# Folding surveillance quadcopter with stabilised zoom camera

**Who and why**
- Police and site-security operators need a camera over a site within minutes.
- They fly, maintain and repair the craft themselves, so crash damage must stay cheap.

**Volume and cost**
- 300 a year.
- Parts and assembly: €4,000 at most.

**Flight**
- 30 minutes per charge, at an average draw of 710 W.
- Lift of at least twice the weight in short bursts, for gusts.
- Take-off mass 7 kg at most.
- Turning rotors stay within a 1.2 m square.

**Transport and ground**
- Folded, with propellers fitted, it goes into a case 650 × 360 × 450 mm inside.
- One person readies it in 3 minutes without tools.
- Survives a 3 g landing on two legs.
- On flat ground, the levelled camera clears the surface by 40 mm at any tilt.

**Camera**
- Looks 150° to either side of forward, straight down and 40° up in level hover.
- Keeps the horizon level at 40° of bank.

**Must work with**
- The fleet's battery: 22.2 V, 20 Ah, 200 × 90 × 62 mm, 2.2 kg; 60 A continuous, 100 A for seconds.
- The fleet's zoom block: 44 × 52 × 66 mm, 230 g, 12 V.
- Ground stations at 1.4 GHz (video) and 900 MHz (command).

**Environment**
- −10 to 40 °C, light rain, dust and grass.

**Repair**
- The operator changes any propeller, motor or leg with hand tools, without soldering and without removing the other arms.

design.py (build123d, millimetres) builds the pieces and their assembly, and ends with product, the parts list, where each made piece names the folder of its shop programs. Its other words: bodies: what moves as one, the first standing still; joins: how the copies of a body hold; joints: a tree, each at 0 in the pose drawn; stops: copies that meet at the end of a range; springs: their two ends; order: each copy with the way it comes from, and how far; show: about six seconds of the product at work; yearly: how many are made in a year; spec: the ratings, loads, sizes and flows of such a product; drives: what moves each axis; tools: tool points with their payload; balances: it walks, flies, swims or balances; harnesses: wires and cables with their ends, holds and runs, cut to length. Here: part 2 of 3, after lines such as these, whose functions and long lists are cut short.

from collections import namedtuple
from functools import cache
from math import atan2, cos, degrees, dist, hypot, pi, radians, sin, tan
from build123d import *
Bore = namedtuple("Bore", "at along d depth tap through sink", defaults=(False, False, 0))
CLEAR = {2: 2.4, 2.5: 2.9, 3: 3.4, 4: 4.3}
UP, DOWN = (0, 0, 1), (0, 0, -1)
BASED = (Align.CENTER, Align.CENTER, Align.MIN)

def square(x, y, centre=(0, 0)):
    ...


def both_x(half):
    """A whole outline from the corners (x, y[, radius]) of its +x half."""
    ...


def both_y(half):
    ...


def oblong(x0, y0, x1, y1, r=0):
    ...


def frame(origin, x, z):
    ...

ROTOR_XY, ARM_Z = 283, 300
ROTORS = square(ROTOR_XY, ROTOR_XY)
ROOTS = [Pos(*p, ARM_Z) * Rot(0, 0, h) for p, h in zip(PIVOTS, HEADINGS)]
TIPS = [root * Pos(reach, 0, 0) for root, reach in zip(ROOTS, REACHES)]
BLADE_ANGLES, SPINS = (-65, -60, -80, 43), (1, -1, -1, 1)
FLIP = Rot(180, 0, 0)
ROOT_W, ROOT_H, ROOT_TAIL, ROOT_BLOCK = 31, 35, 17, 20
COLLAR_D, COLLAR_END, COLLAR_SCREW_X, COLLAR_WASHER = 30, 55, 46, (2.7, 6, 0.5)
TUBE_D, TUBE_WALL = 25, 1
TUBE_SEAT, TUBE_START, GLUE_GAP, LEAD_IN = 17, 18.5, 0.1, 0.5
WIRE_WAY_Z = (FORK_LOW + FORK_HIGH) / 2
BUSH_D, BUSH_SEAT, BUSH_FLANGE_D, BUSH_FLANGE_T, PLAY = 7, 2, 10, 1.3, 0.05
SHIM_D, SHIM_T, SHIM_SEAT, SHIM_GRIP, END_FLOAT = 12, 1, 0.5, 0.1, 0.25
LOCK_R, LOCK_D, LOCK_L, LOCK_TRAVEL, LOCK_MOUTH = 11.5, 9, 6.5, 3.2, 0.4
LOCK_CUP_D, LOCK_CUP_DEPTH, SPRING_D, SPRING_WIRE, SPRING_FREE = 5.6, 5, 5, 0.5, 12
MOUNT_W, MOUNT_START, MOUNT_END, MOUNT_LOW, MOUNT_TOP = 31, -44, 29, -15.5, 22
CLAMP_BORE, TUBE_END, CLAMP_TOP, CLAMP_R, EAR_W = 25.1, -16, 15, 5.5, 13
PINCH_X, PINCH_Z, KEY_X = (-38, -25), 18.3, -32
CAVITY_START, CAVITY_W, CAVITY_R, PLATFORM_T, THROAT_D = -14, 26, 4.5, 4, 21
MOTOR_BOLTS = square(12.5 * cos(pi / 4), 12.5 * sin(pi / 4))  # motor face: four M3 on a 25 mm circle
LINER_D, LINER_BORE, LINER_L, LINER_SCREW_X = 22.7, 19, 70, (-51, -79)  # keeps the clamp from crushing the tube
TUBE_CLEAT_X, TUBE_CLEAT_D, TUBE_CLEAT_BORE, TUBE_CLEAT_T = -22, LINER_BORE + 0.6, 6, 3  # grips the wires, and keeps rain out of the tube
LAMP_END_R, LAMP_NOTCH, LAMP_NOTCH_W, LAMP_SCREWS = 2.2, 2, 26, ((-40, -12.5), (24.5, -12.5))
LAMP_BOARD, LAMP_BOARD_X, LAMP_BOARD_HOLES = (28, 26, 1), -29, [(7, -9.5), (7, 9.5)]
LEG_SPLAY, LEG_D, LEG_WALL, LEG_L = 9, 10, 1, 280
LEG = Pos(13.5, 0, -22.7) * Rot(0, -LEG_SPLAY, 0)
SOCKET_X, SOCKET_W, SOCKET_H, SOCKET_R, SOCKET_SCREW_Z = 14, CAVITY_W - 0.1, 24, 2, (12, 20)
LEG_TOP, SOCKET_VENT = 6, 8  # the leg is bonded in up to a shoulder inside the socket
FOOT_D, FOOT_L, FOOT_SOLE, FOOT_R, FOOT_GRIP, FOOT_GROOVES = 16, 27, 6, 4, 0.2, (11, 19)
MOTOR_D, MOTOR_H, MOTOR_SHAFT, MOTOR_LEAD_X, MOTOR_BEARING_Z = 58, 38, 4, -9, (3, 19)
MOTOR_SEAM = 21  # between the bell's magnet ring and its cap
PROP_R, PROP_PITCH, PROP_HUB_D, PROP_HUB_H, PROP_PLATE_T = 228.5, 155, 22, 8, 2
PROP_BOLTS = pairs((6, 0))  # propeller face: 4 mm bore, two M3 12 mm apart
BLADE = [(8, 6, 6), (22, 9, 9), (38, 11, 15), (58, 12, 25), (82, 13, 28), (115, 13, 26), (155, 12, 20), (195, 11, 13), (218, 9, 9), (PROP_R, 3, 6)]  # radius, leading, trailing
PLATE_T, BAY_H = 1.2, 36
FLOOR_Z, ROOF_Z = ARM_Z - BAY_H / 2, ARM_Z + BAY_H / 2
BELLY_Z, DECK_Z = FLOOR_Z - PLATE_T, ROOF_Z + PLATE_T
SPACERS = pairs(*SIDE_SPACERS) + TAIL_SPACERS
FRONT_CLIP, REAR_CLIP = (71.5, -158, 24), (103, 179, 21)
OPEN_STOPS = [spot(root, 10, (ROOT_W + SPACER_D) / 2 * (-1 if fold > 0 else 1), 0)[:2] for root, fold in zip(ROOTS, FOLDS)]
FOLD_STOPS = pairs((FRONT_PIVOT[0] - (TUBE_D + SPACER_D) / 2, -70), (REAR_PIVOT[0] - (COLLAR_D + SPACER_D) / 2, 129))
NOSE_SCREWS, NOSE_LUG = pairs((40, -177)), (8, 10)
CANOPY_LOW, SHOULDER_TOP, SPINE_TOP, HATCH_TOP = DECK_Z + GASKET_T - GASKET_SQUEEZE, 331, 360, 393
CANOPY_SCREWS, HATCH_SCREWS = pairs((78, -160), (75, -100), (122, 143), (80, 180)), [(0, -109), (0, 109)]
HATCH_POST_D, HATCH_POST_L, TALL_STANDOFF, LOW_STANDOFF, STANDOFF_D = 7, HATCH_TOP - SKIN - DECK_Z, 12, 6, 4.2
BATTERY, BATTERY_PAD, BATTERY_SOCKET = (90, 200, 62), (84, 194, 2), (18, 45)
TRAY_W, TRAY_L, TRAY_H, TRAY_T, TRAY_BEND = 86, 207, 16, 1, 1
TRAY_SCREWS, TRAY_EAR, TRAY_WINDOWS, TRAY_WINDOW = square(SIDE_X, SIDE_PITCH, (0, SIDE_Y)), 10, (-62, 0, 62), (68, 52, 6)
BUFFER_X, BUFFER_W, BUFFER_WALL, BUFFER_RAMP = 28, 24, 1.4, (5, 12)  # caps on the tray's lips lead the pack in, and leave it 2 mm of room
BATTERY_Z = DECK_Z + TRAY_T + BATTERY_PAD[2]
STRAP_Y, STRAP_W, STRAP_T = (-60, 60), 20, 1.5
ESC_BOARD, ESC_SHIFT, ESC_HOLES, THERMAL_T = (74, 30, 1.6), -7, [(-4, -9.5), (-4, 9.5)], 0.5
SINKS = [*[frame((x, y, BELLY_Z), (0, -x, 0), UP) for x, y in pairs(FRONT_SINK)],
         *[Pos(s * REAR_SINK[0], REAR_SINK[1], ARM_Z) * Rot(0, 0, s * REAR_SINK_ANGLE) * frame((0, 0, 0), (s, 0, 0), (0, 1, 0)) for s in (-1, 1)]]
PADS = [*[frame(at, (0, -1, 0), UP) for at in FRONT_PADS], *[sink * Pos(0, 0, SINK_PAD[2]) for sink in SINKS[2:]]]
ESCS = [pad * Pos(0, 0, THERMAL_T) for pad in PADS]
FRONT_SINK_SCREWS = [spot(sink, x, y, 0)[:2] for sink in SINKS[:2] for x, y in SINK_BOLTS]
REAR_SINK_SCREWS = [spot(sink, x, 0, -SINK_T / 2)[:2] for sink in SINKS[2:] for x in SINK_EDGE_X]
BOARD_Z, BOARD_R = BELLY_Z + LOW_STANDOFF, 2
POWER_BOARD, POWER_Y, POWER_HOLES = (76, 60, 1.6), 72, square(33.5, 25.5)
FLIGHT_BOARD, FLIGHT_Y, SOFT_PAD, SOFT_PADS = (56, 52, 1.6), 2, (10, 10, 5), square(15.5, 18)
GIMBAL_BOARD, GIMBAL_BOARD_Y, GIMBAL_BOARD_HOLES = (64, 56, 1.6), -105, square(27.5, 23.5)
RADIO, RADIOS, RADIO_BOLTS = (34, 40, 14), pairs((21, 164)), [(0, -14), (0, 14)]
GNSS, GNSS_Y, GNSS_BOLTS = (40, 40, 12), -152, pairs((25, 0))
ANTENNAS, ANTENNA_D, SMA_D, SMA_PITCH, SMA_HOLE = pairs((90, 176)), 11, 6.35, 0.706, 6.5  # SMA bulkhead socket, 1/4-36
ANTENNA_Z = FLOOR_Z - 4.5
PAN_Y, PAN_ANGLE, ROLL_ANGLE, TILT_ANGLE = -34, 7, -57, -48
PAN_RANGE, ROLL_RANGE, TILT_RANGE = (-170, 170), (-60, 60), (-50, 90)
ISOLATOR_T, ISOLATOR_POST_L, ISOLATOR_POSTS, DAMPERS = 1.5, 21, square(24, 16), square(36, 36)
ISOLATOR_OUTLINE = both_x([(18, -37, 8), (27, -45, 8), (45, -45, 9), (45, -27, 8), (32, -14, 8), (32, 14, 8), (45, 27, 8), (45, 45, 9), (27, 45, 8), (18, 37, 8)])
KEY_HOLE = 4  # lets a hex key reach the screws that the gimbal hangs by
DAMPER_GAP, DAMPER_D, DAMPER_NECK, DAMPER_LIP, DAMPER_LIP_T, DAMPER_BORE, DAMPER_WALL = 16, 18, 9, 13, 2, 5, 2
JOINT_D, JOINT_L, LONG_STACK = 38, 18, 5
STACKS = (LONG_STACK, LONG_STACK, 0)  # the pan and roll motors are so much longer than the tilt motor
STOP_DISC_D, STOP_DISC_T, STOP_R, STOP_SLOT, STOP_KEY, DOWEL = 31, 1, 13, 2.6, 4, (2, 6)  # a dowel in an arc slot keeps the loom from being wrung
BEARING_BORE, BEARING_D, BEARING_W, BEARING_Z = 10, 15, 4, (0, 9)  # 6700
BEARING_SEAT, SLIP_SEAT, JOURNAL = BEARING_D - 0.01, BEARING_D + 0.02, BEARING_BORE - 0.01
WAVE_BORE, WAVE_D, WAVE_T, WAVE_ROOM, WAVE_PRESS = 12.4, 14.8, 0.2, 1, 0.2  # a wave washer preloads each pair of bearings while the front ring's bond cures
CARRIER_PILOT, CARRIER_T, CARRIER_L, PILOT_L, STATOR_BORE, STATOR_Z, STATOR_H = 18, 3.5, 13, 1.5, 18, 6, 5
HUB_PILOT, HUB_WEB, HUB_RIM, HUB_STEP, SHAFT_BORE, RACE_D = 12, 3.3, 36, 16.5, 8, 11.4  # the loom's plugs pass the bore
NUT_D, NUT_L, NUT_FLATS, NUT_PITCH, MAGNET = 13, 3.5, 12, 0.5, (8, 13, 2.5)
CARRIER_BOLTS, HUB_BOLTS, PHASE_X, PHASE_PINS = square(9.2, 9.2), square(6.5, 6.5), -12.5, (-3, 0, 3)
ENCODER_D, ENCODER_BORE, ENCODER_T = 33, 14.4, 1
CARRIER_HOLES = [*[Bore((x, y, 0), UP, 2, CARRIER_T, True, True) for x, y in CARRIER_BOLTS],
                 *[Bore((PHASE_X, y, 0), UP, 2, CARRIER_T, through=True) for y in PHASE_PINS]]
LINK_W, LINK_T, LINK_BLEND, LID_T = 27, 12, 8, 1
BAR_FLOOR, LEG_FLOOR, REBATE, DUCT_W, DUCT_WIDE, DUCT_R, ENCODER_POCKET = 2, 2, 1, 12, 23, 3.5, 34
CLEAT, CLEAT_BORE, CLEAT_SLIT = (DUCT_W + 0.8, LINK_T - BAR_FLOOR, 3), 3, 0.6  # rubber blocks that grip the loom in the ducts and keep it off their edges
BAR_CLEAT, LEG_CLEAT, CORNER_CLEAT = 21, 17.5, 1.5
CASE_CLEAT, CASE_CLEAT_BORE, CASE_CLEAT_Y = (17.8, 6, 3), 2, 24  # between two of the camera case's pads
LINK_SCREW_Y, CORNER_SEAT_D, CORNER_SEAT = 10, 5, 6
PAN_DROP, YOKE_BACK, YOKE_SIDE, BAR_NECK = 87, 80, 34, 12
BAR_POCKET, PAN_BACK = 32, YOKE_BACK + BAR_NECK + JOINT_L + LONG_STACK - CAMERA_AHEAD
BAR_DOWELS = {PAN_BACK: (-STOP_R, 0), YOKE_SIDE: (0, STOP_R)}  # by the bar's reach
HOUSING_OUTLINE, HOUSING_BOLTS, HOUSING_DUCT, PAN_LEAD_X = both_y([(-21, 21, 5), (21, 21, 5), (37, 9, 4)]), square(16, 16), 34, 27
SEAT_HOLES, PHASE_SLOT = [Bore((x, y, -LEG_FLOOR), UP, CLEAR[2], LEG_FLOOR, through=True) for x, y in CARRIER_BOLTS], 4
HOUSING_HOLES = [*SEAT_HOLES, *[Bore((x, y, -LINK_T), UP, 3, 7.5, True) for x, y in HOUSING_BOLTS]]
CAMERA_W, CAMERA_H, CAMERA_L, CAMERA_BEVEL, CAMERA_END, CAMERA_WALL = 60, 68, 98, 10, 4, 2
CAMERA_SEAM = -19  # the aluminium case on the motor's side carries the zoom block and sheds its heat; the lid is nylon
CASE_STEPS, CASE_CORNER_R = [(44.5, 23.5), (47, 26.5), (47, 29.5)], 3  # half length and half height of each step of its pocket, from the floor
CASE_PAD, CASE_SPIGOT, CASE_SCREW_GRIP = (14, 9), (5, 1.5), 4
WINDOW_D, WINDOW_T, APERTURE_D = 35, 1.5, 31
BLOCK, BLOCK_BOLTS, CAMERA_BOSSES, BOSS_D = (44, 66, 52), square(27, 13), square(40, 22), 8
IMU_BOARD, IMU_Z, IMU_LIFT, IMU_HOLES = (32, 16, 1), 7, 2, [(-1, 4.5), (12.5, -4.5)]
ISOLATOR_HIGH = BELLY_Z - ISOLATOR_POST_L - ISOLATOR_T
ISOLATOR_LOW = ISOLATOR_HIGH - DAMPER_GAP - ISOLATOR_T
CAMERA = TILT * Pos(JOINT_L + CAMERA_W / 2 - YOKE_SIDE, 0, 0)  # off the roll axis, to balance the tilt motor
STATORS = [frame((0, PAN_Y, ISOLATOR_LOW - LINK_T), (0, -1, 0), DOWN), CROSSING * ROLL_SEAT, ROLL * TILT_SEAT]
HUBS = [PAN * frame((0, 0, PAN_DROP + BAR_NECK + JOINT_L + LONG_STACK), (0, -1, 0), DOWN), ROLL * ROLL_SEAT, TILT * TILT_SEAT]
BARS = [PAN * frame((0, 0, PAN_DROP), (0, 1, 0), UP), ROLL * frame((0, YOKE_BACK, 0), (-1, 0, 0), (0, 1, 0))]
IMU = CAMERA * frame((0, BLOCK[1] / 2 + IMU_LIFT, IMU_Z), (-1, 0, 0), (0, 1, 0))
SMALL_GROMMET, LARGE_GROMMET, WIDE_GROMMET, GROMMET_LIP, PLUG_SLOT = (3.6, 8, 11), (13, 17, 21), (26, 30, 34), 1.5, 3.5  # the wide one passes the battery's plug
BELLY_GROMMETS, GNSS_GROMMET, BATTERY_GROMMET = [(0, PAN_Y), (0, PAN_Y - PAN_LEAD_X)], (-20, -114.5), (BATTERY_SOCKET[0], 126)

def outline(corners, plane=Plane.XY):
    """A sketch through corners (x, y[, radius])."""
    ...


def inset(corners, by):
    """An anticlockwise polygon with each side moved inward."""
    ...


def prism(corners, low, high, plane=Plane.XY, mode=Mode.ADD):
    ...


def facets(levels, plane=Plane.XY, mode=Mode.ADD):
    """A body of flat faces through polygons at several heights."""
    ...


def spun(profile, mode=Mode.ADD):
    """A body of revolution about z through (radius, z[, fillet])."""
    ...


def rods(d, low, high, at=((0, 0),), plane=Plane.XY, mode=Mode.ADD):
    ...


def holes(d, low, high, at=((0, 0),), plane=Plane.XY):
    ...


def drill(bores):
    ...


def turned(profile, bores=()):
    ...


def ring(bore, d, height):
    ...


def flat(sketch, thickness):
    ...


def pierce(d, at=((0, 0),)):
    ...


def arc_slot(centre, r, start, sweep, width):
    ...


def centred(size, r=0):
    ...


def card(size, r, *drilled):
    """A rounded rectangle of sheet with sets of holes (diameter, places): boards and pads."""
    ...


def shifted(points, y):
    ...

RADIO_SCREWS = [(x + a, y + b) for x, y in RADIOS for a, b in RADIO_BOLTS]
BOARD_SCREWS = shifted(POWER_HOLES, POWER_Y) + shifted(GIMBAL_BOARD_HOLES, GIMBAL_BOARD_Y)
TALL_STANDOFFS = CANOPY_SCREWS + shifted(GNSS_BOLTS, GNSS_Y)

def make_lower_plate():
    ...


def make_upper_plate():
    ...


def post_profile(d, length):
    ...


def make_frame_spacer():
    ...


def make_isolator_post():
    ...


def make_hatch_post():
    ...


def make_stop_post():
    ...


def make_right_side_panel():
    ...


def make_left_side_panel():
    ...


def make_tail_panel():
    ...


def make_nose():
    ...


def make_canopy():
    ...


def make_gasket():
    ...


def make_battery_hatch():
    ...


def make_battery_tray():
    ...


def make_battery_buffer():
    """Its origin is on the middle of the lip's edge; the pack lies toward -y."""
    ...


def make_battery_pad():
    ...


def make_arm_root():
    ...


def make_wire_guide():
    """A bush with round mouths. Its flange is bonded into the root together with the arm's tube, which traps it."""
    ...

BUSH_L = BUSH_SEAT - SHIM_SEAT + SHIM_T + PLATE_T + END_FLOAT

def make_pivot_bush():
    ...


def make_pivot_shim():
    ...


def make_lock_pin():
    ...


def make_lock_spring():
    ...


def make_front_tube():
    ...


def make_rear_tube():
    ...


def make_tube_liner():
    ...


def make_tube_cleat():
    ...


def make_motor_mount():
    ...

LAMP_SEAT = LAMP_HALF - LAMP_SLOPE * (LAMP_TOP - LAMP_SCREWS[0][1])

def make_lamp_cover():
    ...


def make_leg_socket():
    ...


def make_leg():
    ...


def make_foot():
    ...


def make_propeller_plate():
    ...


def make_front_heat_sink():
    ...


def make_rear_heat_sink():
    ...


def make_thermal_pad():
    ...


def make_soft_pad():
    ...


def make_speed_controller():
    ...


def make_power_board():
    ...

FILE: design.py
def make_flight_controller():
    return card(FLIGHT_BOARD, BOARD_R)


def make_gimbal_board():
    return card(GIMBAL_BOARD, BOARD_R, (3.2, GIMBAL_BOARD_HOLES))


def make_lamp_board():
    return card(LAMP_BOARD, BOARD_R, (2.2, LAMP_BOARD_HOLES))


def make_inertial_board():
    return card(IMU_BOARD, BOARD_R, (2.2, IMU_HOLES))


def make_encoder_board():
    with BuildSketch() as s:
        Circle(ENCODER_D / 2)
        pierce(ENCODER_BORE)
        pierce(2.2, CARRIER_BOLTS)
        pierce(1, [(PHASE_X, y) for y in PHASE_PINS])
    return flat(s.sketch, ENCODER_T)


# ---------------------------------------------------------------- gimbal
def isolator_plate(bolts, key_holes=()):
    with BuildSketch() as s:
        add(outline(ISOLATOR_OUTLINE))
        pierce(DAMPER_NECK, DAMPERS)
        pierce(CLEAR[3], bolts)
        if key_holes:
            pierce(KEY_HOLE, key_holes)
        with Locations((0, -PAN_LEAD_X / 2)):
            SlotCenterToCenter(PAN_LEAD_X, DUCT_W, rotation=90, mode=Mode.SUBTRACT)
    return flat(s.sketch, ISOLATOR_T)


def make_upper_isolator_plate():
    return isolator_plate(ISOLATOR_POSTS)


def make_lower_isolator_plate():
    return isolator_plate(HOUSING_BOLTS, ISOLATOR_POSTS)


DAMPER_END = DAMPER_GAP / 2 + ISOLATOR_T + DAMPER_LIP_T
DAMPER_ROOM = both_y([(0, DAMPER_END), (DAMPER_BORE / 2, DAMPER_END), (DAMPER_BORE / 2, DAMPER_GAP / 2 - 1), (DAMPER_D / 2 - DAMPER_WALL + 1, 0, 4)])


def make_damper():
    seat = DAMPER_GAP / 2
    with BuildPart() as p:
        spun(both_y([(0, DAMPER_END), (DAMPER_LIP / 2, DAMPER_END, 1.2), (DAMPER_LIP / 2, seat + ISOLATOR_T), (DAMPER_NECK / 2, seat + ISOLATOR_T), (DAMPER_NECK / 2, seat),
                     (DAMPER_LIP / 2, seat), (DAMPER_LIP / 2, seat - 2), (DAMPER_D / 2 + 1, 0, 6)]))
        spun(DAMPER_ROOM, Mode.SUBTRACT)
    return p.part


CROWN_Z = CARRIER_L + STOP_DISC_T + 0.3
CARRIER_OUTSIDE = [((CARRIER_PILOT - PLAY) / 2 - 0.3, -PILOT_L), ((CARRIER_PILOT - PLAY) / 2, 0.3 - PILOT_L), ((CARRIER_PILOT - PLAY) / 2, 0), (JOINT_D / 2, 0), (JOINT_D / 2, 2),
                   (HUB_RIM / 2 - 0.5, 2), (HUB_RIM / 2 - 0.5, CARRIER_T), (STATOR_BORE / 2 + 0.8, CARRIER_T), (STATOR_BORE / 2 + 0.8, STATOR_Z), ((STATOR_BORE - PLAY) / 2, STATOR_Z),
                   ((STATOR_BORE - PLAY) / 2, CROWN_Z - 0.3), ((STATOR_BORE - PLAY) / 2 - 0.3, CROWN_Z)]
CARRIER_INSIDE = [(BEARING_D / 2 + 0.3, CROWN_Z), (SLIP_SEAT / 2, CROWN_Z - 0.3), (SLIP_SEAT / 2, BEARING_Z[1] - WAVE_ROOM), (BEARING_D / 2 - 0.7, BEARING_Z[1] - WAVE_ROOM),
                  (BEARING_D / 2 - 0.7, BEARING_W), (BEARING_SEAT / 2, BEARING_W), (BEARING_SEAT / 2, 0.3 - PILOT_L), (BEARING_D / 2 + 0.3, -PILOT_L)]
SHAFT_MOUTHS = (0.3, 1.2)  # countersunk, so that the turning loom meets no edge
HUB_PROFILE = [(SHAFT_BORE / 2 + SHAFT_MOUTHS[0], 0.2 - NUT_L), (BEARING_BORE / 2 - 0.4, 0.2 - NUT_L), (JOURNAL / 2, 0.6 - NUT_L), (JOURNAL / 2, CARRIER_L), (RACE_D / 2, CARRIER_L),
               (RACE_D / 2, JOINT_L - HUB_WEB), ((HUB_RIM - PLAY) / 2 - 0.3, JOINT_L - HUB_WEB), ((HUB_RIM - PLAY) / 2, JOINT_L - HUB_WEB + 0.3), ((HUB_RIM - PLAY) / 2, HUB_STEP),
               (JOINT_D / 2, HUB_STEP), (JOINT_D / 2, JOINT_L), ((HUB_PILOT - PLAY) / 2, JOINT_L), ((HUB_PILOT - PLAY) / 2, JOINT_L + PILOT_L - 0.3),
               ((HUB_PILOT - PLAY) / 2 - 0.3, JOINT_L + PILOT_L), (SHAFT_BORE / 2 + SHAFT_MOUTHS[1], JOINT_L + PILOT_L),
               (SHAFT_BORE / 2, JOINT_L + PILOT_L - SHAFT_MOUTHS[1]), (SHAFT_BORE / 2, 0.2 - NUT_L + SHAFT_MOUTHS[0])]
NUT_PROFILE = [(BEARING_BORE / 2, -NUT_L), (NUT_D / 2, -NUT_L), (NUT_D / 2, -0.8), (RACE_D / 2, 0), (BEARING_BORE / 2, 0)]


def stretched(profile, stack):
    return [(r, z + stack * (z > STATOR_Z)) for r, z in profile]


def stator_carrier(stack):
    with BuildPart() as p:
        spun(stretched(CARRIER_OUTSIDE + CARRIER_INSIDE, stack))
        prism(centred((JOINT_D, STOP_KEY)), CARRIER_L + stack, CROWN_Z + stack, mode=Mode.SUBTRACT)  # keys the stop disc
        drill(CARRIER_HOLES)
    return p.part


def make_long_stator_carrier():
    return stator_carrier(LONG_STACK)


def make_short_stator_carrier():
    return stator_carrier(0)


def hub_holes(stack):
    """The dowel's hole, then the tapped ones."""
    top = JOINT_L + stack
    return [Bore((STOP_R, 0, top), DOWN, DOWEL[0] - 0.02, HUB_WEB, through=True), *[Bore((x, y, top), DOWN, 2, HUB_WEB, True, True) for x, y in HUB_BOLTS]]


def make_long_rotor_hub():
    return turned(stretched(HUB_PROFILE, LONG_STACK), hub_holes(LONG_STACK))


def make_short_rotor_hub():
    return turned(HUB_PROFILE, hub_holes(0))


SPACER_BORE, BEARING_GAP = BEARING_BORE + 0.1, BEARING_Z[1] - BEARING_W


def make_long_bearing_spacer():
    return ring(SPACER_BORE, RACE_D, BEARING_GAP + LONG_STACK)


def make_short_bearing_spacer():
    return ring(SPACER_BORE, RACE_D, BEARING_GAP)


def stop_disc(limits):
    with BuildSketch() as s:
        Circle(STOP_DISC_D / 2)
        pierce(STATOR_BORE + 0.3)
        Rectangle(STATOR_BORE + 2, STOP_KEY - 0.2)
        pierce(BEARING_D - 0.5)
        arc_slot((0, 0), STOP_R, limits[0], limits[1] - limits[0], STOP_SLOT)
    return flat(s.sketch, STOP_DISC_T)


def make_pan_stop_disc():
    return stop_disc(PAN_RANGE)


def make_roll_stop_disc():
    return stop_disc(ROLL_RANGE)


def make_tilt_stop_disc():
    return stop_disc(TILT_RANGE)


def make_shaft_nut():
    with BuildPart() as p:
        spun(NUT_PROFILE)
        for s in (-1, 1):
            prism(oblong(-NUT_D, s * NUT_FLATS / 2, NUT_D, s * NUT_D), -NUT_L, PILOT_L - NUT_L, mode=Mode.SUBTRACT)
    return p.part


def keyhole(d, width, length, blend):
    """A round hub with a strip along +x."""
    with BuildSketch() as s:
        Circle(d / 2)
        Rectangle(length, width, align=(Align.MIN, Align.CENTER))
        fillet([v for v in s.vertices() if 0 < v.X < d / 2 - 0.1], blend)
    return s.sketch


def bar_screws(reach):
    return [(x, s * LINK_SCREW_Y) for x in ((21, reach - 12) if reach > 50 else (22,)) for s in (-1, 1)]


def bar_duct(reach):
    narrow, wide = DUCT_W / 2, DUCT_WIDE / 2
    bay = [(25, narrow), (25, wide, DUCT_R), (reach - 16, wide, DUCT_R), (reach - 16, narrow)] if reach > 50 else []
    return both_y([(0, narrow, DUCT_R), *bay, (reach + 8, narrow, DUCT_R)])


def bar_holes(reach):
    return [*[Bore((x, y, BAR_NECK - BAR_FLOOR), UP, CLEAR[2], BAR_FLOOR, through=True) for x, y in HUB_BOLTS],
            Bore((*BAR_DOWELS[reach], BAR_NECK - BAR_FLOOR), UP, DOWEL[0] + 0.2, BAR_FLOOR, through=True),
            *[Bore((x, y, -LINK_T), UP, 2, 5, True) for x, y in bar_screws(reach)],
            *[Bore((reach + REBATE, s * LINK_SCREW_Y, -LINK_T / 2), (-1, 0, 0), 2.5, 6, True) for s in (-1, 1)]]


def link_bar(reach):
    """The part of a gimbal arm that is screwed to a rotor hub."""
    with BuildPart() as p:
        extrude(keyhole(JOINT_D, LINK_W, reach + REBATE, LINK_BLEND), LINK_T, dir=DOWN)
        rods(JOINT_D, 0, BAR_NECK)
        holes(BAR_POCKET, -LINK_T, BAR_NECK - BAR_FLOOR)
        holes(HUB_PILOT, -LINK_T, BAR_NECK)
        prism(bar_duct(reach), -LINK_T, -BAR_FLOOR, mode=Mode.SUBTRACT)
        drill(bar_holes(reach))
    return p.part


def leg_screws(drop):
    return [(x, s * LINK_SCREW_Y) for x in (21, drop - 15) for s in (-1, 1)]


def corner_screws(drop):
    return [(drop - LINK_T / 2, s * LINK_SCREW_Y) for s in (-1, 1)]


def leg_duct(drop):
    narrow, wide = DUCT_W / 2, DUCT_WIDE / 2
    return both_y([(0, narrow, DUCT_R), (25, narrow), (25, wide, DUCT_R), (drop - 19, wide, DUCT_R), (drop - 19, narrow), (drop - BAR_FLOOR, narrow, DUCT_R)])


def leg_window(drop):
    return oblong(drop - LINK_T + 0.5, 0.5 - DUCT_W / 2, drop - BAR_FLOOR - 0.2, DUCT_W / 2 - 0.5, 2.5)


def leg_holes(drop):
    return [*SEAT_HOLES, *[Bore((x, y, -LINK_T), UP, 2, 5, True) for x, y in leg_screws(drop)],
            *[Bore((x, y, -LINK_T), UP, CLEAR[2.5], LINK_T, through=True) for x, y in corner_screws(drop)]]


def encoder_seat():
    holes(ENCODER_POCKET, -LINK_T, -LEG_FLOOR)
    holes(CARRIER_PILOT, -LINK_T, 0)
    r = PHASE_SLOT / 2  # clears the pads of the stator's pins
    prism(oblong(PHASE_X - r, PHASE_PINS[0] - r, PHASE_X + r, PHASE_PINS[-1] + r, r), -LEG_FLOOR, 0, mode=Mode.SUBTRACT)


def link_leg(drop):
    """The part of a gimbal arm that carries the next joint's stator."""
    with BuildPart() as p:
        extrude(keyhole(JOINT_D, LINK_W, drop, LINK_BLEND), LINK_T, dir=DOWN)
        encoder_seat()
        prism(leg_duct(drop), -LINK_T, -LEG_FLOOR, mode=Mode.SUBTRACT)
        prism(leg_window(drop), -LINK_T, 0, mode=Mode.SUBTRACT)
        prism(oblong(drop - LINK_T, -LINK_W, drop, LINK_W), -REBATE, 0, mode=Mode.SUBTRACT)
        holes(CORNER_SEAT_D, -LINK_T, -CORNER_SEAT, corner_screws(drop))
        drill(leg_holes(drop))
    return p.part


def link_lid(length, screws):
    with BuildSketch() as s:
        add(keyhole(JOINT_D, LINK_W, length, LINK_BLEND))
        pierce(CLEAR[2], screws)
    return flat(s.sketch, LID_T)


def rubber_cleat(size, bore):
    with BuildSketch() as s:
        RectangleRounded(*size[:2], 1)
        pierce(bore)
        Rectangle(CLEAT_SLIT, size[1], align=(Align.CENTER, Align.MIN), mode=Mode.SUBTRACT)
    return flat(s.sketch, size[2])


def make_loom_cleat():
    return rubber_cleat(CLEAT, CLEAT_BORE)


def make_case_cleat():
    return rubber_cleat(CASE_CLEAT, CASE_CLEAT_BORE)


def make_pan_bar():
    return link_bar(PAN_BACK)


def make_pan_leg():
    return link_leg(PAN_DROP)


def make_yoke_bar():
    return link_bar(YOKE_SIDE)


def make_yoke_leg():
    return link_leg(YOKE_BACK)


def make_pan_bar_cover():
    return link_lid(PAN_BACK - 0.2, bar_screws(PAN_BACK))


def make_pan_leg_cover():
    return link_lid(PAN_DROP, leg_screws(PAN_DROP))


def make_yoke_bar_cover():
    return link_lid(YOKE_SIDE - 0.2, bar_screws(YOKE_SIDE))


def make_yoke_leg_cover():
    return link_lid(YOKE_BACK, leg_screws(YOKE_BACK))


HOUSING_WAY = oblong(0, -DUCT_W / 2, HOUSING_DUCT, DUCT_W / 2, DUCT_R)


def make_pan_housing():
    with BuildPart() as p:
        prism(HOUSING_OUTLINE, -LINK_T, 0)
        encoder_seat()
        prism(HOUSING_WAY, -LINK_T, -LEG_FLOOR, mode=Mode.SUBTRACT)
        drill(HOUSING_HOLES)
    return p.part


def octagon(w, h, bevel):
    return both_x([(w / 2 - bevel, -h / 2), (w / 2, bevel - h / 2), (w / 2, h / 2 - bevel), (w / 2 - bevel, h / 2)])


@cache
def camera_body(wall=0):
    section, end, knee = octagon(CAMERA_W, CAMERA_H, CAMERA_BEVEL), CAMERA_L / 2 - wall, CAMERA_L / 2 - CAMERA_END - wall * tan(pi / 8)
    with BuildPart() as p:
        facets([(y, inset(section, wall + max(abs(y) - knee, 0))) for y in (-end, -knee, knee, end)], Plane.XZ)
    return p.part


CASE_SIDE, CASE_FLOOR = -CAMERA_W / 2, CAMERA_WALL - CAMERA_W / 2
CASE_LEVELS = [CASE_FLOOR + (CAMERA_SEAM - CASE_FLOOR) * k / len(CASE_STEPS) for k in range(len(CASE_STEPS) + 1)]
CASE_PADS = [oblong(y - CASE_PAD[0] / 2, z - CASE_PAD[1] / 2, y + CASE_PAD[0] / 2, z + CASE_PAD[1] / 2, CASE_PAD[1] / 2)
             for y, z in square(BLOCK_BOLTS[-1][0] - (CASE_PAD[0] - CASE_PAD[1]) / 2, BLOCK_BOLTS[-1][1])]  # the block sits on these with thermal paste
CASE_HOLES = [*[Bore((CASE_SIDE, y, z), (1, 0, 0), CLEAR[2], CAMERA_WALL, through=True) for y, z in HUB_BOLTS],
              Bore((CASE_SIDE, STOP_R, 0), (1, 0, 0), DOWEL[0] + 0.2, CAMERA_WALL, through=True),
              *[Bore((CASE_SIDE, y, z), (1, 0, 0), CLEAR[2], (CAMERA_W - BLOCK[0]) / 2, through=True) for y, z in BLOCK_BOLTS],
              *[Bore((CAMERA_SEAM - CASE_SPIGOT[1], y, z), (-1, 0, 0), 2, 5.5, True) for y, z in CAMERA_BOSSES]]
BLOCK_SEAT_D, BLOCK_SEAT = 4.5, -BLOCK[0] / 2 - 3


def case_pocket(length, height):
    """One step of the case's pocket, which leaves a block in each corner for the lid's screws."""
    y, z = (v - BOSS_D / 2 for v in CAMERA_BOSSES[-1])
    r = min(CASE_CORNER_R, height - z - CASE_CORNER_R)
    return both_x(both_y([(y, -height, CASE_CORNER_R), (y, -z, r), (length, -z, CASE_CORNER_R)]))


def make_camera_case():
    with BuildPart() as p:
        add(camera_body())
        split(bisect_by=Plane.YZ.offset(CAMERA_SEAM), keep=Keep.BOTTOM)
        for size, level in zip(CASE_STEPS, CASE_LEVELS):
            prism(case_pocket(*size), level, CAMERA_SEAM, Plane.YZ, Mode.SUBTRACT)
        for pad in CASE_PADS:
            prism(pad, CASE_FLOOR, -BLOCK[0] / 2, Plane.YZ)
        holes(HUB_PILOT, CASE_SIDE, CASE_FLOOR, plane=Plane.YZ)
        holes(BLOCK_SEAT_D, CASE_SIDE, BLOCK_SEAT, BLOCK_BOLTS, Plane.YZ)
        holes(CASE_SPIGOT[0], CAMERA_SEAM - CASE_SPIGOT[1], CAMERA_SEAM, CAMERA_BOSSES, Plane.YZ)
        drill(CASE_HOLES)
    return p.part


def make_camera_lid():
    """The lens looks toward -y."""
    front, seat = CAMERA_L / 2, CAMERA_SEAM + CASE_SCREW_GRIP
    with BuildPart() as p:
        add(camera_body())
        add(camera_body(CAMERA_WALL), mode=Mode.SUBTRACT)
        for y, z in square(1, 1):  # a post in each corner
            near = [sign * (v - BOSS_D / 2) for sign, v in zip((y, z), CAMERA_BOSSES[-1])]
            prism([(*near, BOSS_D / 2), (y * front, near[1]), (y * front, z * CAMERA_H / 2), (near[0], z * CAMERA_H / 2)], CAMERA_SEAM, seat, Plane.YZ)
        rods(BOSS_D - 1, seat, CAMERA_W / 2 - 1, CAMERA_BOSSES, Plane.YZ)
        rods(WINDOW_D + 4, front - WINDOW_T - CAMERA_WALL, front - 1, plane=Plane.XZ)
        add(camera_body(), mode=Mode.INTERSECT)
        split(bisect_by=Plane.YZ.offset(CAMERA_SEAM), keep=Keep.TOP)
        rods(CASE_SPIGOT[0] - 0.4, CAMERA_SEAM - CASE_SPIGOT[1] + 0.2, CAMERA_SEAM, CAMERA_BOSSES, Plane.YZ)
        holes(APERTURE_D, front - 5, front, plane=Plane.XZ)
        holes(WINDOW_D + 0.4, front - WINDOW_T, front, plane=Plane.XZ)
        holes(2.6, CASE_SIDE, seat, CAMERA_BOSSES, Plane.YZ)
        holes(4.8, seat, CAMERA_W, CAMERA_BOSSES, Plane.YZ)
    return p.part


# ---------------------------------------------------------------- bought parts
HEADS = {"ISO7380": {2.5: (4.7, 1.4), 3: (5.7, 1.65), 4: (7.6, 2.2)}, "ISO4762": {2: (3.8, 2), 2.5: (4.5, 2.5), 3: (5.5, 3)},
         "ISO7045": {2: (4, 1.6)}, "TAPPING": {2.9: (5.6, 2.4)}, "ISO10642": {3: (6.7, 0)}, "ISO4026": {3: (3, 0)}}


@cache
def make_screw(name):
    kind, size = name.split()
    d, length = (float(v) for v in size.lstrip("M").split("x"))
    across, high = HEADS[kind][d]
    r, tip = across / 2, (0.4 * d, 0.8 * d) if kind == "TAPPING" else (0.12 * d, 0.12 * d)
    head = {"ISO4762": [(d / 2, 0), (r, 0), (r, high, 0.3)], "ISO10642": [(d / 2, d / 2 - r), (r, 0)], "ISO4026": [(r, 0)]}.get(
        kind, [(d / 2, 0), (r, 0), (r, 0.2 * high), (0.7 * r, high, 0.6 * high)])
    with BuildPart() as p:
        spun([(0, -length), (d / 2 - tip[0], -length), (d / 2, tip[1] - length), *head, (0, high)])
        with BuildSketch(Plane.XY.offset(high)):
            if kind in ("ISO7045", "TAPPING"):
                Rectangle(d, d / 4)
                Rectangle(d / 4, d)
            else:
                RegularPolygon(d / (4 if kind == "ISO4026" else 3), 6, major_radius=False)
        extrude(amount=-0.4 * d, mode=Mode.SUBTRACT)
    return p.part


def make_nut(bore, flats, height):
    with BuildPart() as p:
        with BuildSketch():
            RegularPolygon(flats / 2, 6, major_radius=False)
            pierce(bore)
        extrude(amount=height)
    return p.part


def make_thumb_screw():
    return turned([(0, -8), (1.5, -8), (1.5, 0), (3, 0), (3, 5), (6, 5, 0.5), (6, 7.5, 0.5), (0, 7.5)])


def make_grommet(bore, hole, d):
    low, high = -GROMMET_LIP, PLATE_T + GROMMET_LIP
    return turned([(bore / 2, low, 0.8), (d / 2, low, 1), (d / 2, 0), (hole / 2, 0), (hole / 2, PLATE_T), (d / 2, PLATE_T), (d / 2, high, 1), (bore / 2, high, 0.8)])


def make_motor_base():
    """Spoked base with its bearing tube."""
    low, high = MOTOR_BEARING_Z
    with BuildPart() as p:
        spun([(5.5, 0), (16, 0), (17, 4), (MOTOR_D / 2, 5, 1), (MOTOR_D / 2, 8), (7.5, 8), (7.5, high + 4), (5.5, high + 4), (5.5, high), (4.5, high), (4.5, low + 4), (5.5, low + 4)])
        with BuildSketch():
            with PolarLocations(22.5, 6, 30):
                SlotOverall(15, 7, rotation=90)
        extrude(amount=8, mode=Mode.SUBTRACT)
        holes(3, 0, 6, MOTOR_BOLTS)
    return p.part


def wound_stator(bore, yoke, d, low, high, teeth, coil):
    """A laminated ring with a coil on each tooth."""
    rods(yoke, low, high)
    with Locations((0, 0, (low + high) / 2)):
        with PolarLocations((yoke + d) / 4 - 0.3, teeth):
            Box((d - yoke) / 2 + 0.4, coil / 2, high - low)
            Box((d - yoke) / 2 - 1.6, coil, high - low + 3)
    holes(bore, low, high)


def make_motor_stator():
    with BuildPart() as p:
        wound_stator(15, 34, 52, 11, 19, 24, 3.8)
    return p.part


def make_motor_bell():
    """Bell with 22 magnets, shaft, circlip and propeller seat."""
    r, shaft, (low, high) = MOTOR_D / 2, MOTOR_SHAFT / 2 - 0.02, MOTOR_BEARING_Z
    with BuildPart() as p:
        spun([(0, 1), (shaft, 1), (shaft, low - 1), (3.5, low - 1), (3.5, low - PLAY), (shaft, low - PLAY), (shaft, high + 4 + PLAY), (3, high + 4 + PLAY), (3, 25), (r - 1.2, 23),
              (r - 1.2, 9), (r - 0.6, 9), (r, 9.6), (r, MOTOR_SEAM - 0.5), (r - 0.5, MOTOR_SEAM), (r, MOTOR_SEAM + 0.5), (r, 25, 1.5),
              (10, 29, 2), (10, MOTOR_H), (shaft, MOTOR_H), (shaft, MOTOR_H + 10), (0, MOTOR_H + 10)])
        with Locations((0, 0, 15)), PolarLocations(r - 1.9, 22):
            Box(1.6, 6, 9)
        with BuildSketch(Plane.XY.offset(22)):
            with PolarLocations(20, 6, 30):
                SlotOverall(14, 9, rotation=90)
        extrude(amount=8, mode=Mode.SUBTRACT)
        holes(3, MOTOR_H - 8, MOTOR_H, PROP_BOLTS)
    return p.part


def blade_section(r, lead, trail, spin):
    """A cambered aerofoil at the helix angle, which is eased toward the hub."""
    ease = min(r / BLADE[3][0], 1) ** 2
    slope, chord = min(PROP_PITCH / (2 * pi * r), 0.3) * ease, lead + trail
    thick, camber = max(6 - r / 20, 3.6 - r / 90), 0.04 * chord * ease
    point = lambda f, t: (r, spin * (lead - f * chord), PROP_HUB_H / 2 + 1.5 * ease + slope * (lead - f * chord) + 4 * camber * f * (1 - f) + t * thick / 2)
    shape = ((1, 0.12), (0.7, 0.65), (0.35, 1), (0.1, 0.72))
    skin = Edge.make_spline([Vector(p) for p in (*[point(f, t) for f, t in shape], point(0, 0), *[point(f, -t) for f, t in shape[::-1]])], parameters=list(range(9)))
    return Face(Wire([skin, Edge.make_line(skin @ 1, skin @ 0)]))


def make_propeller(spin):
    sections = [blade_section(*row, spin) for row in BLADE]
    with BuildPart() as p:
        blade = loft(sections)
        add(blade.rotate(Axis.Z, 180))
        rods(PROP_HUB_D, 0, PROP_HUB_H)
        holes(MOTOR_SHAFT, 0, PROP_HUB_H)
        holes(3.2, 0, PROP_HUB_H, PROP_BOLTS)
    return p.part


def make_gimbal_stator(stack):
    with BuildPart() as p:
        wound_stator(STATOR_BORE, 20.4, 31, STATOR_Z, STATOR_Z + STATOR_H + stack, 12, 4.4)
        prism(oblong(PHASE_X - 1, -4, PHASE_X + 1, 4), STATOR_Z - 2, STATOR_Z - 1)
        rods(0.8, -LEG_FLOOR - ENCODER_T - 1, STATOR_Z - 2, [(PHASE_X, y) for y in PHASE_PINS])
    return p.part


def make_magnet_ring(stack):
    with BuildPart() as p:
        spun(oblong(HUB_RIM / 2, 2.5, JOINT_D / 2, HUB_STEP + stack))
        with Locations((0, 0, STATOR_Z + (STATOR_H + stack) / 2)), PolarLocations(17, 14):
            Box(2.2, 5.5, STATOR_H + stack + 1)
    return p.part


def make_wave_washer(waves=3, steps=8):
    rise = WAVE_ROOM + WAVE_PRESS - WAVE_T
    with BuildPart() as p:
        for wave in range(waves):
            sections = []
            for k in range(steps + 1):
                z = rise * sin(pi * k / steps) ** 2
                sections.append(outline(oblong(WAVE_BORE / 2, z, WAVE_D / 2, z + WAVE_T), Plane.XZ.rotated((0, 0, 360 * (wave + k / steps) / waves))).face())
            loft(sections)
    return p.part


def make_zoom_block():
    with BuildPart() as p:
        prism(octagon(BLOCK[0], BLOCK[2], 3), -BLOCK[1] / 2, BLOCK[1] / 2, Plane.XZ)
        rods(APERTURE_D, 0, 44, plane=Plane.XZ)
        holes(APERTURE_D - 5, 42, 44, plane=Plane.XZ)
        posts = [(-x, IMU_Z + y) for x, y in IMU_HOLES]
        rods(4.5, -BLOCK[1] / 2 - IMU_LIFT, 0, posts, Plane.XZ)
        holes(2, -BLOCK[1] / 2 - IMU_LIFT, 3 - BLOCK[1] / 2, posts, Plane.XZ)
        holes(2, -BLOCK[0] / 2, 4 - BLOCK[0] / 2, BLOCK_BOLTS, Plane.YZ)
    return p.part


def make_battery():
    with BuildPart() as p:
        Box(*BATTERY, align=BASED)
        fillet(p.edges().filter_by(Axis.Y), 4)
        with Locations((BATTERY_SOCKET[0], BATTERY[1] / 2, BATTERY_SOCKET[1])):
            Box(21.4, 20.4, 10.4, mode=Mode.SUBTRACT)
            Box(18.4, 10.2, 7.4, align=(Align.CENTER, Align.MAX, Align.CENTER))
        holes(4.5, -BATTERY[1] / 2, 10 - BATTERY[1] / 2, [(BATTERY_SOCKET[0] + s * 5.5, BATTERY_SOCKET[1]) for s in (-1, 1)], Plane.XZ)
    return p.part


def make_strap():
    half, top = BATTERY[0] / 2, BATTERY_Z + BATTERY[2]
    with BuildPart() as p:
        for t, mode in ((STRAP_T, Mode.ADD), (0, Mode.SUBTRACT)):
            prism(both_x([(half + t, ROOF_Z - t, t), (half + t, top + t, 4 + t)]), -STRAP_W / 2, STRAP_W / 2, Plane.XZ, mode)
    return p.part


def make_radio():
    with BuildPart() as p:
        prism(centred(RADIO, 2), 0, RADIO[2])
        with Locations((0, 7, RADIO[2])), GridLocations(4, 0, 7, 1):
            Box(2, 22, 5, mode=Mode.SUBTRACT)
        holes(3, 0, 6, RADIO_BOLTS)
    return p.part

def make_receiver():
    with BuildPart() as p:
        prism(centred(GNSS, 8), 0, GNSS[2])
        prism(centred((2 * GNSS_BOLTS[1][0] + 9, 10), 4), 0, 2)
        holes(3.2, 0, 2, GNSS_BOLTS)
    return p.part


def make_antenna_socket():
    with BuildPart() as p:
        Box(8, 8, 8, align=BASED)
        rods(SMA_D, -11, 0)
    return p.part


def make_antenna(length, lean, twist):
    """A sleeved dipole on an SMA coupling. Its whip leans at the knuckle and is flattened toward the tip."""
    r, knuckle = ANTENNA_D / 2, 30
    whip, run = Pos(0, 0, -knuckle) * Rot(0, lean, 0) * Rot(0, 0, twist), length - knuckle
    with BuildPart() as p:
        spun([(SMA_D / 2, 0), (r - 0.5, 0), (r - 0.5, -12), (r - 1.5, -13), (r - 1.5, -21), (r + 1, -23), (r + 1, -knuckle - 4, 0.4), (0, -knuckle - 4), (0, -6.5), (SMA_D / 2, -6.5)])
        rods(3, -r - 1.4, r + 1.4, [(0, 3 - knuckle)], Plane.XZ)  # the knuckle's rivet
        for share, thick in ((0, ANTENNA_D - 0.5), (0.55, 9.5), (0.75, 5.5), (1, 4.5)):
            with BuildSketch(Plane(whip).offset(-share * run)):
                SlotOverall(ANTENNA_D, thick)
        loft(ruled=True)
    return p.part


def make_safety_pin():
    return turned([(0, DAMPER_END + 1.5), (5.5, DAMPER_END + 1.5, 1), (5.5, DAMPER_END), (DAMPER_BORE / 2 + 0.2, DAMPER_END), (DAMPER_BORE / 2 + 0.2, DAMPER_END - 4), (1.5, DAMPER_END - 5),
                   (1.5, -DAMPER_END - 6), (0, -DAMPER_END - 6)])


# ---------------------------------------------------------------- assembly
def above(points, z, place=Location()):
    """Places for screws that go in from above."""
    return [place * Pos(x, y, z) for x, y in points]


def below(points, z, place=Location()):
    return [place * Pos(x, y, z) * FLIP for x, y in points]


def sideways(place, x, y, z):
    return place * frame((x, y, z), (1, 0, 0), (0, y, 0))


MOTORS = [tip * Pos(0, 0, MOUNT_TOP) for tip in TIPS]
BELLS = [Pos(*rotor, ARM_Z + MOUNT_TOP) * Rot(0, 0, angle) for rotor, angle in zip(ROTORS, BLADE_ANGLES)]
PROPS = [bell * Pos(0, 0, MOTOR_H) for bell in BELLS]
LEGS = [tip * LEG for tip in TIPS]
LAMPS = [tip * Pos(LAMP_BOARD_X, 0, MOUNT_LOW) * FLIP for tip in TIPS]
LOCKS = [root * Pos(-LOCK_R, 0, -BAY_H / 2) for root in ROOTS]
CHEEKS = [root * turn * Pos(0, 0, ROOT_H / 2) for root in ROOTS for turn in (FLIP, Location())]
BALLS = above(shifted(DAMPERS, PAN_Y), ISOLATOR_HIGH - DAMPER_GAP / 2)
CAMERA_SIDE = CAMERA * Plane.YZ.location
LINKS = list(zip(BARS, (PAN_BACK, YOKE_SIDE), STATORS[1:], (PAN_DROP, YOKE_BACK)))
CLIPS = [Pos(s * x, y, FLOOR_Z + z) for x, y, z in (FRONT_CLIP, REAR_CLIP) for s in (-1, 1)]
CLEAT_SEATS = [*[at for bar, _, seat, drop in LINKS for at in ((bar, BAR_CLEAT), (seat, drop - LEG_CLEAT))], (BARS[0], PAN_BACK - CORNER_CLEAT)]
CLEATS = [place * frame((x, 0, CLEAT[1] / 2 - LINK_T), (0, -1, 0), (1, 0, 0)) for place, x in CLEAT_SEATS]
CASE_CLEAT_SEAT = CAMERA * frame((CASE_FLOOR + CASE_CLEAT[1] / 2, CASE_CLEAT_Y, 0), UP, (0, 1, 0))
COLLAR_SEATS = [sideways(root, COLLAR_SCREW_X, s * COLLAR_D / 2, 0) for root in ROOTS for s in (-1, 1)]


def in_joints(places, *heights):
    """Places along the axis of each gimbal joint; those beyond the stator's foot move with its stack."""
    return [place * Pos(0, 0, z + stack * (z > STATOR_Z)) for place, stack in zip(places, STACKS) for z in heights]


STOP_DISCS = in_joints(STATORS, CARRIER_L)

# Each kind of screw: its standard, and the places of its copies. The threadlocker on every metal thread but the thumb screws' is left undrawn
SCREWS = {
    "Belly screw": ("ISO7380 M3x6", below(SPACERS + OPEN_STOPS + FOLD_STOPS + REAR_SINK_SCREWS + RADIO_SCREWS, BELLY_Z)),
    "Deck screw": ("ISO7380 M3x6", above([p for p in SPACERS if p not in TRAY_SCREWS] + REAR_SINK_SCREWS, DECK_Z)),
    "Sink screw": ("ISO7380 M2.5x6", above(FRONT_SINK_SCREWS, FLOOR_Z)),
    "Controller screw": ("ISO7045 M2x6", [p for esc in ESCS for p in above(ESC_HOLES, ESC_BOARD[2], esc)]),
    "Board screw": ("ISO7380 M3x6", above(BOARD_SCREWS, BOARD_Z + POWER_BOARD[2])),
    "Nose screw": ("TAPPING 2.9x9.5", below(NOSE_SCREWS, BELLY_Z)),
    "Tray screw": ("ISO7380 M3x8", above(TRAY_SCREWS, DECK_Z + TRAY_T)),
    "Post screw": ("ISO7380 M3x8", below(HATCH_SCREWS, ROOF_Z)),
    "Receiver screw": ("ISO7380 M3x6", above(shifted(GNSS_BOLTS, GNSS_Y), ROOF_Z + TALL_STANDOFF + 2)),
    "Canopy screw": ("ISO7380 M3x6", above(CANOPY_SCREWS, SHOULDER_TOP)),
    "Pivot screw": ("ISO7380 M4x10", [cheek * Pos(0, 0, BUSH_L + BUSH_FLANGE_T - BUSH_SEAT) for cheek in CHEEKS]),
    "Collar screw": ("ISO7380 M2.5x4", [seat * Pos(0, 0, COLLAR_WASHER[2]) for seat in COLLAR_SEATS]),
    "Liner screw": ("ISO7045 M2x3", [p for tip in TIPS for p in below([(x, 0) for x in LINER_SCREW_X], -TUBE_D / 2, tip)]),
    "Locating screw": ("ISO4026 M3x4", [tip * Pos(KEY_X, 0, -LINER_D / 2 - 4) * FLIP for tip in TIPS]),
    "Pinch screw": ("ISO4762 M3x12", [sideways(tip, x, EAR_W / 2, PINCH_Z) for tip in TIPS for x in PINCH_X]),
    "Motor screw": ("ISO4762 M3x8", [p for tip in TIPS for p in below(MOTOR_BOLTS, MOUNT_TOP - PLATFORM_T, tip)]),
    "Socket screw": ("ISO10642 M3x8", [sideways(leg, 0, s * (MOUNT_W / 2 - 0.05), z) for leg in LEGS for s in (-1, 1) for z in SOCKET_SCREW_Z]),
    "Lamp board screw": ("ISO7045 M2x4", [p for lamp in LAMPS for p in above(LAMP_BOARD_HOLES, LAMP_BOARD[2], lamp)]),
    "Lamp cover screw": ("ISO7045 M2x4", [sideways(tip, x, s * (LAMP_SEAT + 0.02), z) for tip in TIPS for s in (-1, 1) for x, z in LAMP_SCREWS]),
    "Propeller screw": ("ISO4762 M3x16", [p for prop in PROPS for p in above(PROP_BOLTS, PROP_HUB_H + PROP_PLATE_T, prop)]),
    "Hanger screw": ("ISO7380 M3x6", above(shifted(ISOLATOR_POSTS, PAN_Y), FLOOR_Z)),
    "Isolator screw": ("ISO7380 M3x8", below(shifted(ISOLATOR_POSTS, PAN_Y), ISOLATOR_HIGH)),
    "Housing screw": ("ISO7380 M3x8", below(HOUSING_BOLTS, -LINK_T - ISOLATOR_T, STATORS[0])),
    "Carrier screw": ("ISO4762 M2x6", [p for seat in STATORS for p in below(CARRIER_BOLTS, -LEG_FLOOR - ENCODER_T, seat)]),
    "Hub screw": ("ISO7045 M2x5", [p for face in in_joints(HUBS, JOINT_L) for p in above(HUB_BOLTS, BAR_FLOOR, face)]),
    "Corner screw": ("ISO4762 M2.5x10", [p for _, _, seat, drop in LINKS for p in below(corner_screws(drop), -CORNER_SEAT, seat)]),
    "Cover screw": ("ISO7045 M2x5", [p for bar, reach, seat, drop in LINKS for p in below(bar_screws(reach), -LINK_T - LID_T, bar) + below(leg_screws(drop), -LINK_T - LID_T, seat)]),
    "Block screw": ("ISO7045 M2x6", below(BLOCK_BOLTS, BLOCK_SEAT, CAMERA_SIDE)),
    "Sensor screw": ("ISO7045 M2x5", above(IMU_HOLES, IMU_BOARD[2], IMU)),
    "Case screw": ("ISO4762 M2x10", above(CAMERA_BOSSES, CAMERA_SEAM + CASE_SCREW_GRIP, CAMERA_SIDE)),
}


def copies(piece, places):
    return [place * piece for place in places]


def screws(name):
    return copies(make_screw(SCREWS[name][0]), SCREWS[name][1])


if __name__ == "__main__":
    assembly = Compound(children=[
        Pos(0, 0, BELLY_Z) * make_lower_plate(),  # Lower plate-1
        Pos(0, 0, ROOF_Z) * make_upper_plate(),  # Upper plate-1
        *copies(make_frame_spacer(), above(SPACERS, FLOOR_Z)),  # Frame spacer
        *copies(make_stop_post(), above(OPEN_STOPS + FOLD_STOPS, FLOOR_Z)),  # Stop post
        Pos(0, 0, FLOOR_Z) * make_left_side_panel(),  # Left side panel-1
        Pos(0, 0, FLOOR_Z) * make_right_side_panel(),  # Right side panel-1
        Pos(0, 0, FLOOR_Z) * make_tail_panel(),  # Tail panel-1
        make_nose(),  # Nose-1
        Pos(0, 0, DECK_Z) * make_gasket(),  # Gasket-1
        make_canopy(),  # Canopy-1
        make_battery_hatch(),  # Battery hatch-1
        *copies(make_hatch_post(), above(HATCH_SCREWS, DECK_Z)),  # Hatch post
        *copies(make_thumb_screw(), above(HATCH_SCREWS, HATCH_TOP)),  # Thumb screw
        Pos(0, 0, DECK_Z) * make_battery_tray(),  # Battery tray-1
        Pos(0, 0, DECK_Z + TRAY_T) * make_battery_pad(),  # Battery pad-1
        *copies(make_battery_buffer(), [Pos(x, y, DECK_Z + TRAY_H) * Rot(0, 0, 180 * (y < 0)) for x, y in square(BUFFER_X, (TRAY_L - TRAY_T) / 2)]),  # Battery buffer
        Pos(0, 0, BATTERY_Z) * make_battery(),  # Battery-1
        *copies(make_strap(), [Pos(0, y, 0) for y in STRAP_Y]),  # Strap
        *copies(ring(3, STANDOFF_D, LOW_STANDOFF), above(BOARD_SCREWS, BELLY_Z)),  # Low standoff
        *copies(ring(3, STANDOFF_D, TALL_STANDOFF), above(TALL_STANDOFFS, ROOF_Z)),  # Tall standoff
        *copies(make_grommet(*SMALL_GROMMET), above(BELLY_GROMMETS, BELLY_Z)),  # Small grommet
        Pos(*GNSS_GROMMET, ROOF_Z) * make_grommet(*LARGE_GROMMET),  # Large grommet-1
        Pos(*BATTERY_GROMMET, ROOF_Z) * make_grommet(*WIDE_GROMMET),  # Wide grommet-1
        *copies(make_front_heat_sink(), SINKS[:2]),  # Front heat sink
        *copies(make_rear_heat_sink(), SINKS[2:]),  # Rear heat sink
        *copies(make_thermal_pad(), PADS),  # Thermal pad
        *copies(make_speed_controller(), ESCS),  # Speed controller
        Pos(0, POWER_Y, BOARD_Z) * make_power_board(),  # Power board-1
        *copies(make_soft_pad(), above(shifted(SOFT_PADS, FLIGHT_Y), FLOOR_Z)),  # Soft pad
        Pos(0, FLIGHT_Y, FLOOR_Z + SOFT_PAD[2]) * make_flight_controller(),  # Flight controller-1
        Pos(0, GIMBAL_BOARD_Y, BOARD_Z) * make_gimbal_board(),  # Gimbal board-1
        Pos(*RADIOS[0], FLOOR_Z) * make_radio(),  # Video link-1
        Pos(*RADIOS[1], FLOOR_Z) * make_radio(),  # Command radio-1
        Pos(0, GNSS_Y, ROOF_Z + TALL_STANDOFF) * make_receiver(),  # Satellite receiver-1
        *copies(make_antenna_socket(), above(ANTENNAS, FLOOR_Z)),  # Antenna socket
        *copies(make_nut(SMA_D, 8, 2), below(ANTENNAS, BELLY_Z)),  # Antenna nut
        Pos(*ANTENNAS[0], ANTENNA_Z) * make_antenna(237, -1.5, 0),  # Video antenna-1
        Pos(*ANTENNAS[1], ANTENNA_Z) * make_antenna(220, 3.5, 75),  # Command antenna-1
        *copies(make_arm_root(), ROOTS),  # Arm root
        *copies(make_wire_guide(), [root * frame((TUBE_SEAT, 0, WIRE_WAY_Z), UP, (1, 0, 0)) for root in ROOTS]),  # Wire guide
        *copies(make_pivot_shim(), [cheek * Pos(0, 0, -SHIM_SEAT) for cheek in CHEEKS]),  # Pivot shim
        *copies(make_pivot_bush(), [cheek * Pos(0, 0, -BUSH_SEAT) for cheek in CHEEKS]),  # Pivot bush
        *copies(make_lock_pin(), LOCKS),  # Lock pin
        *copies(make_lock_spring(), [lock * Pos(0, 0, LOCK_L - LOCK_CUP_DEPTH) for lock in LOCKS]),  # Lock spring
        *copies(ring(*COLLAR_WASHER), COLLAR_SEATS),  # Collar washer
        *copies(make_front_tube(), ROOTS[:2]),  # Front tube
        *copies(make_rear_tube(), ROOTS[2:]),  # Rear tube
        *copies(make_tube_liner(), [tip * frame((TUBE_END, 0, 0), DOWN, (-1, 0, 0)) for tip in TIPS]),  # Tube liner
        *copies(make_tube_cleat(), [tip * frame((TUBE_CLEAT_X - TUBE_CLEAT_T / 2, 0, 0), UP, (1, 0, 0)) for tip in TIPS]),  # Tube cleat
        *copies(make_motor_mount(), TIPS),  # Motor mount
        *copies(make_lamp_board(), LAMPS),  # Lamp board
        *copies(make_lamp_cover(), TIPS),  # Lamp cover
        *copies(make_leg_socket(), LEGS),  # Leg socket
        *copies(make_leg(), [leg * Pos(0, 0, LEG_TOP - LEG_L) for leg in LEGS]),  # Leg
        *copies(make_foot(), [leg * Pos(0, 0, LEG_TOP - LEG_L - FOOT_SOLE) for leg in LEGS]),  # Foot
        *copies(make_motor_base(), MOTORS),  # Motor base
        *copies(make_motor_stator(), MOTORS),  # Motor stator
        *copies(ring(MOTOR_SHAFT, 11, 4), [motor * Pos(0, 0, z) for motor in MOTORS for z in MOTOR_BEARING_Z]),  # Motor bearing
        *copies(make_motor_bell(), BELLS),  # Motor bell
        *copies(make_propeller(1), [prop for prop, spin in zip(PROPS, SPINS) if spin > 0]),  # Anticlockwise propeller
        *copies(make_propeller(-1), [prop for prop, spin in zip(PROPS, SPINS) if spin < 0]),  # Clockwise propeller
        *copies(make_propeller_plate(), [prop * Pos(0, 0, PROP_HUB_H) for prop in PROPS]),  # Propeller plate
        *copies(make_isolator_post(), above(shifted(ISOLATOR_POSTS, PAN_Y), BELLY_Z - ISOLATOR_POST_L)),  # Isolator post
        Pos(0, PAN_Y, ISOLATOR_HIGH) * make_upper_isolator_plate(),  # Upper isolator plate-1
        Pos(0, PAN_Y, ISOLATOR_LOW) * make_lower_isolator_plate(),  # Lower isolator plate-1
        *copies(make_damper(), BALLS),  # Damper
        *copies(make_safety_pin(), BALLS),  # Safety pin
        *copies(ring(2.92, 11, 3), [ball * Pos(0, 0, -DAMPER_END - 6) for ball in BALLS]),  # Safety cap
        STATORS[0] * make_pan_housing(),  # Pan housing-1
        *copies(make_long_stator_carrier(), STATORS[:2]),  # Long stator carrier
        STATORS[2] * make_short_stator_carrier(),  # Short stator carrier-1
        *copies(make_gimbal_stator(LONG_STACK), STATORS[:2]),  # Long gimbal stator
        STATORS[2] * make_gimbal_stator(0),  # Short gimbal stator-1
        *copies(ring(RACE_D + 0.3, BEARING_D, BEARING_W), in_joints(STATORS, *BEARING_Z)),  # Bearing outer ring
        *copies(ring(BEARING_BORE, RACE_D + 0.2, BEARING_W), in_joints(HUBS, *BEARING_Z)),  # Bearing inner ring
        *copies(make_wave_washer(), in_joints(STATORS, BEARING_Z[1] - WAVE_ROOM)),  # Wave washer
        *copies(make_long_bearing_spacer(), in_joints(HUBS[:2], BEARING_W)),  # Long bearing spacer
        HUBS[2] * Pos(0, 0, BEARING_W) * make_short_bearing_spacer(),  # Short bearing spacer-1
        STOP_DISCS[0] * make_pan_stop_disc(),  # Pan stop disc-1
        STOP_DISCS[1] * make_roll_stop_disc(),  # Roll stop disc-1
        STOP_DISCS[2] * make_tilt_stop_disc(),  # Tilt stop disc-1
        *copies(make_long_rotor_hub(), HUBS[:2]),  # Long rotor hub
        HUBS[2] * make_short_rotor_hub(),  # Short rotor hub-1
        *copies(Pos(STOP_R, 0, 0) * turned(post_profile(*DOWEL)), in_joints(HUBS, CARRIER_L)),  # Stop dowel
        *copies(make_magnet_ring(LONG_STACK), HUBS[:2]),  # Long gimbal rotor
        HUBS[2] * make_magnet_ring(0),  # Short gimbal rotor-1
        *copies(make_shaft_nut(), HUBS),  # Shaft nut
        *copies(ring(*MAGNET), in_joints(HUBS, -NUT_L - MAGNET[2])),  # Encoder magnet
        *copies(make_encoder_board(), [seat * Pos(0, 0, -LEG_FLOOR) * FLIP for seat in STATORS]),  # Encoder board
        BARS[0] * make_pan_bar(),  # Pan bar-1
        STATORS[1] * make_pan_leg(),  # Pan leg-1
        BARS[1] * make_yoke_bar(),  # Yoke bar-1
        STATORS[2] * make_yoke_leg(),  # Yoke leg-1
        BARS[0] * Pos(0, 0, -LINK_T - LID_T) * make_pan_bar_cover(),  # Pan bar cover-1
        STATORS[1] * Pos(0, 0, -LINK_T - LID_T) * make_pan_leg_cover(),  # Pan leg cover-1
        BARS[1] * Pos(0, 0, -LINK_T - LID_T) * make_yoke_bar_cover(),  # Yoke bar cover-1
        STATORS[2] * Pos(0, 0, -LINK_T - LID_T) * make_yoke_leg_cover(),  # Yoke leg cover-1
        *copies(make_loom_cleat(), [cleat * Pos(0, 0, -CLEAT[2] / 2) for cleat in CLEATS]),  # Loom cleat
        CAMERA * make_camera_case(),  # Camera case-1
        CASE_CLEAT_SEAT * Pos(0, 0, -CASE_CLEAT[2] / 2) * make_case_cleat(),  # Case cleat-1
        CAMERA * make_camera_lid(),  # Camera lid-1
        CAMERA * make_zoom_block(),  # Zoom block-1
        CAMERA * Plane.XZ.offset(CAMERA_L / 2 - WINDOW_T).location * ring(0, WINDOW_D, WINDOW_T),  # Window-1
        IMU * make_inertial_board(),  # Inertial board-1
        *screws("Belly screw"),  # Belly screw
        *screws("Deck screw"),  # Deck screw
        *screws("Sink screw"),  # Sink screw
        *screws("Controller screw"),  # Controller screw
        *screws("Board screw"),  # Board screw
        *screws("Nose screw"),  # Nose screw
        *screws("Tray screw"),  # Tray screw
        *screws("Post screw"),  # Post screw
        *screws("Receiver screw"),  # Receiver screw
        *screws("Canopy screw"),  # Canopy screw
        *screws("Pivot screw"),  # Pivot screw
        *screws("Collar screw"),  # Collar screw
        *screws("Liner screw"),  # Liner screw
        *screws("Locating screw"),  # Locating screw
        *screws("Pinch screw"),  # Pinch screw
        *screws("Motor screw"),  # Motor screw
        *screws("Socket screw"),  # Socket screw
        *screws("Lamp board screw"),  # Lamp board screw
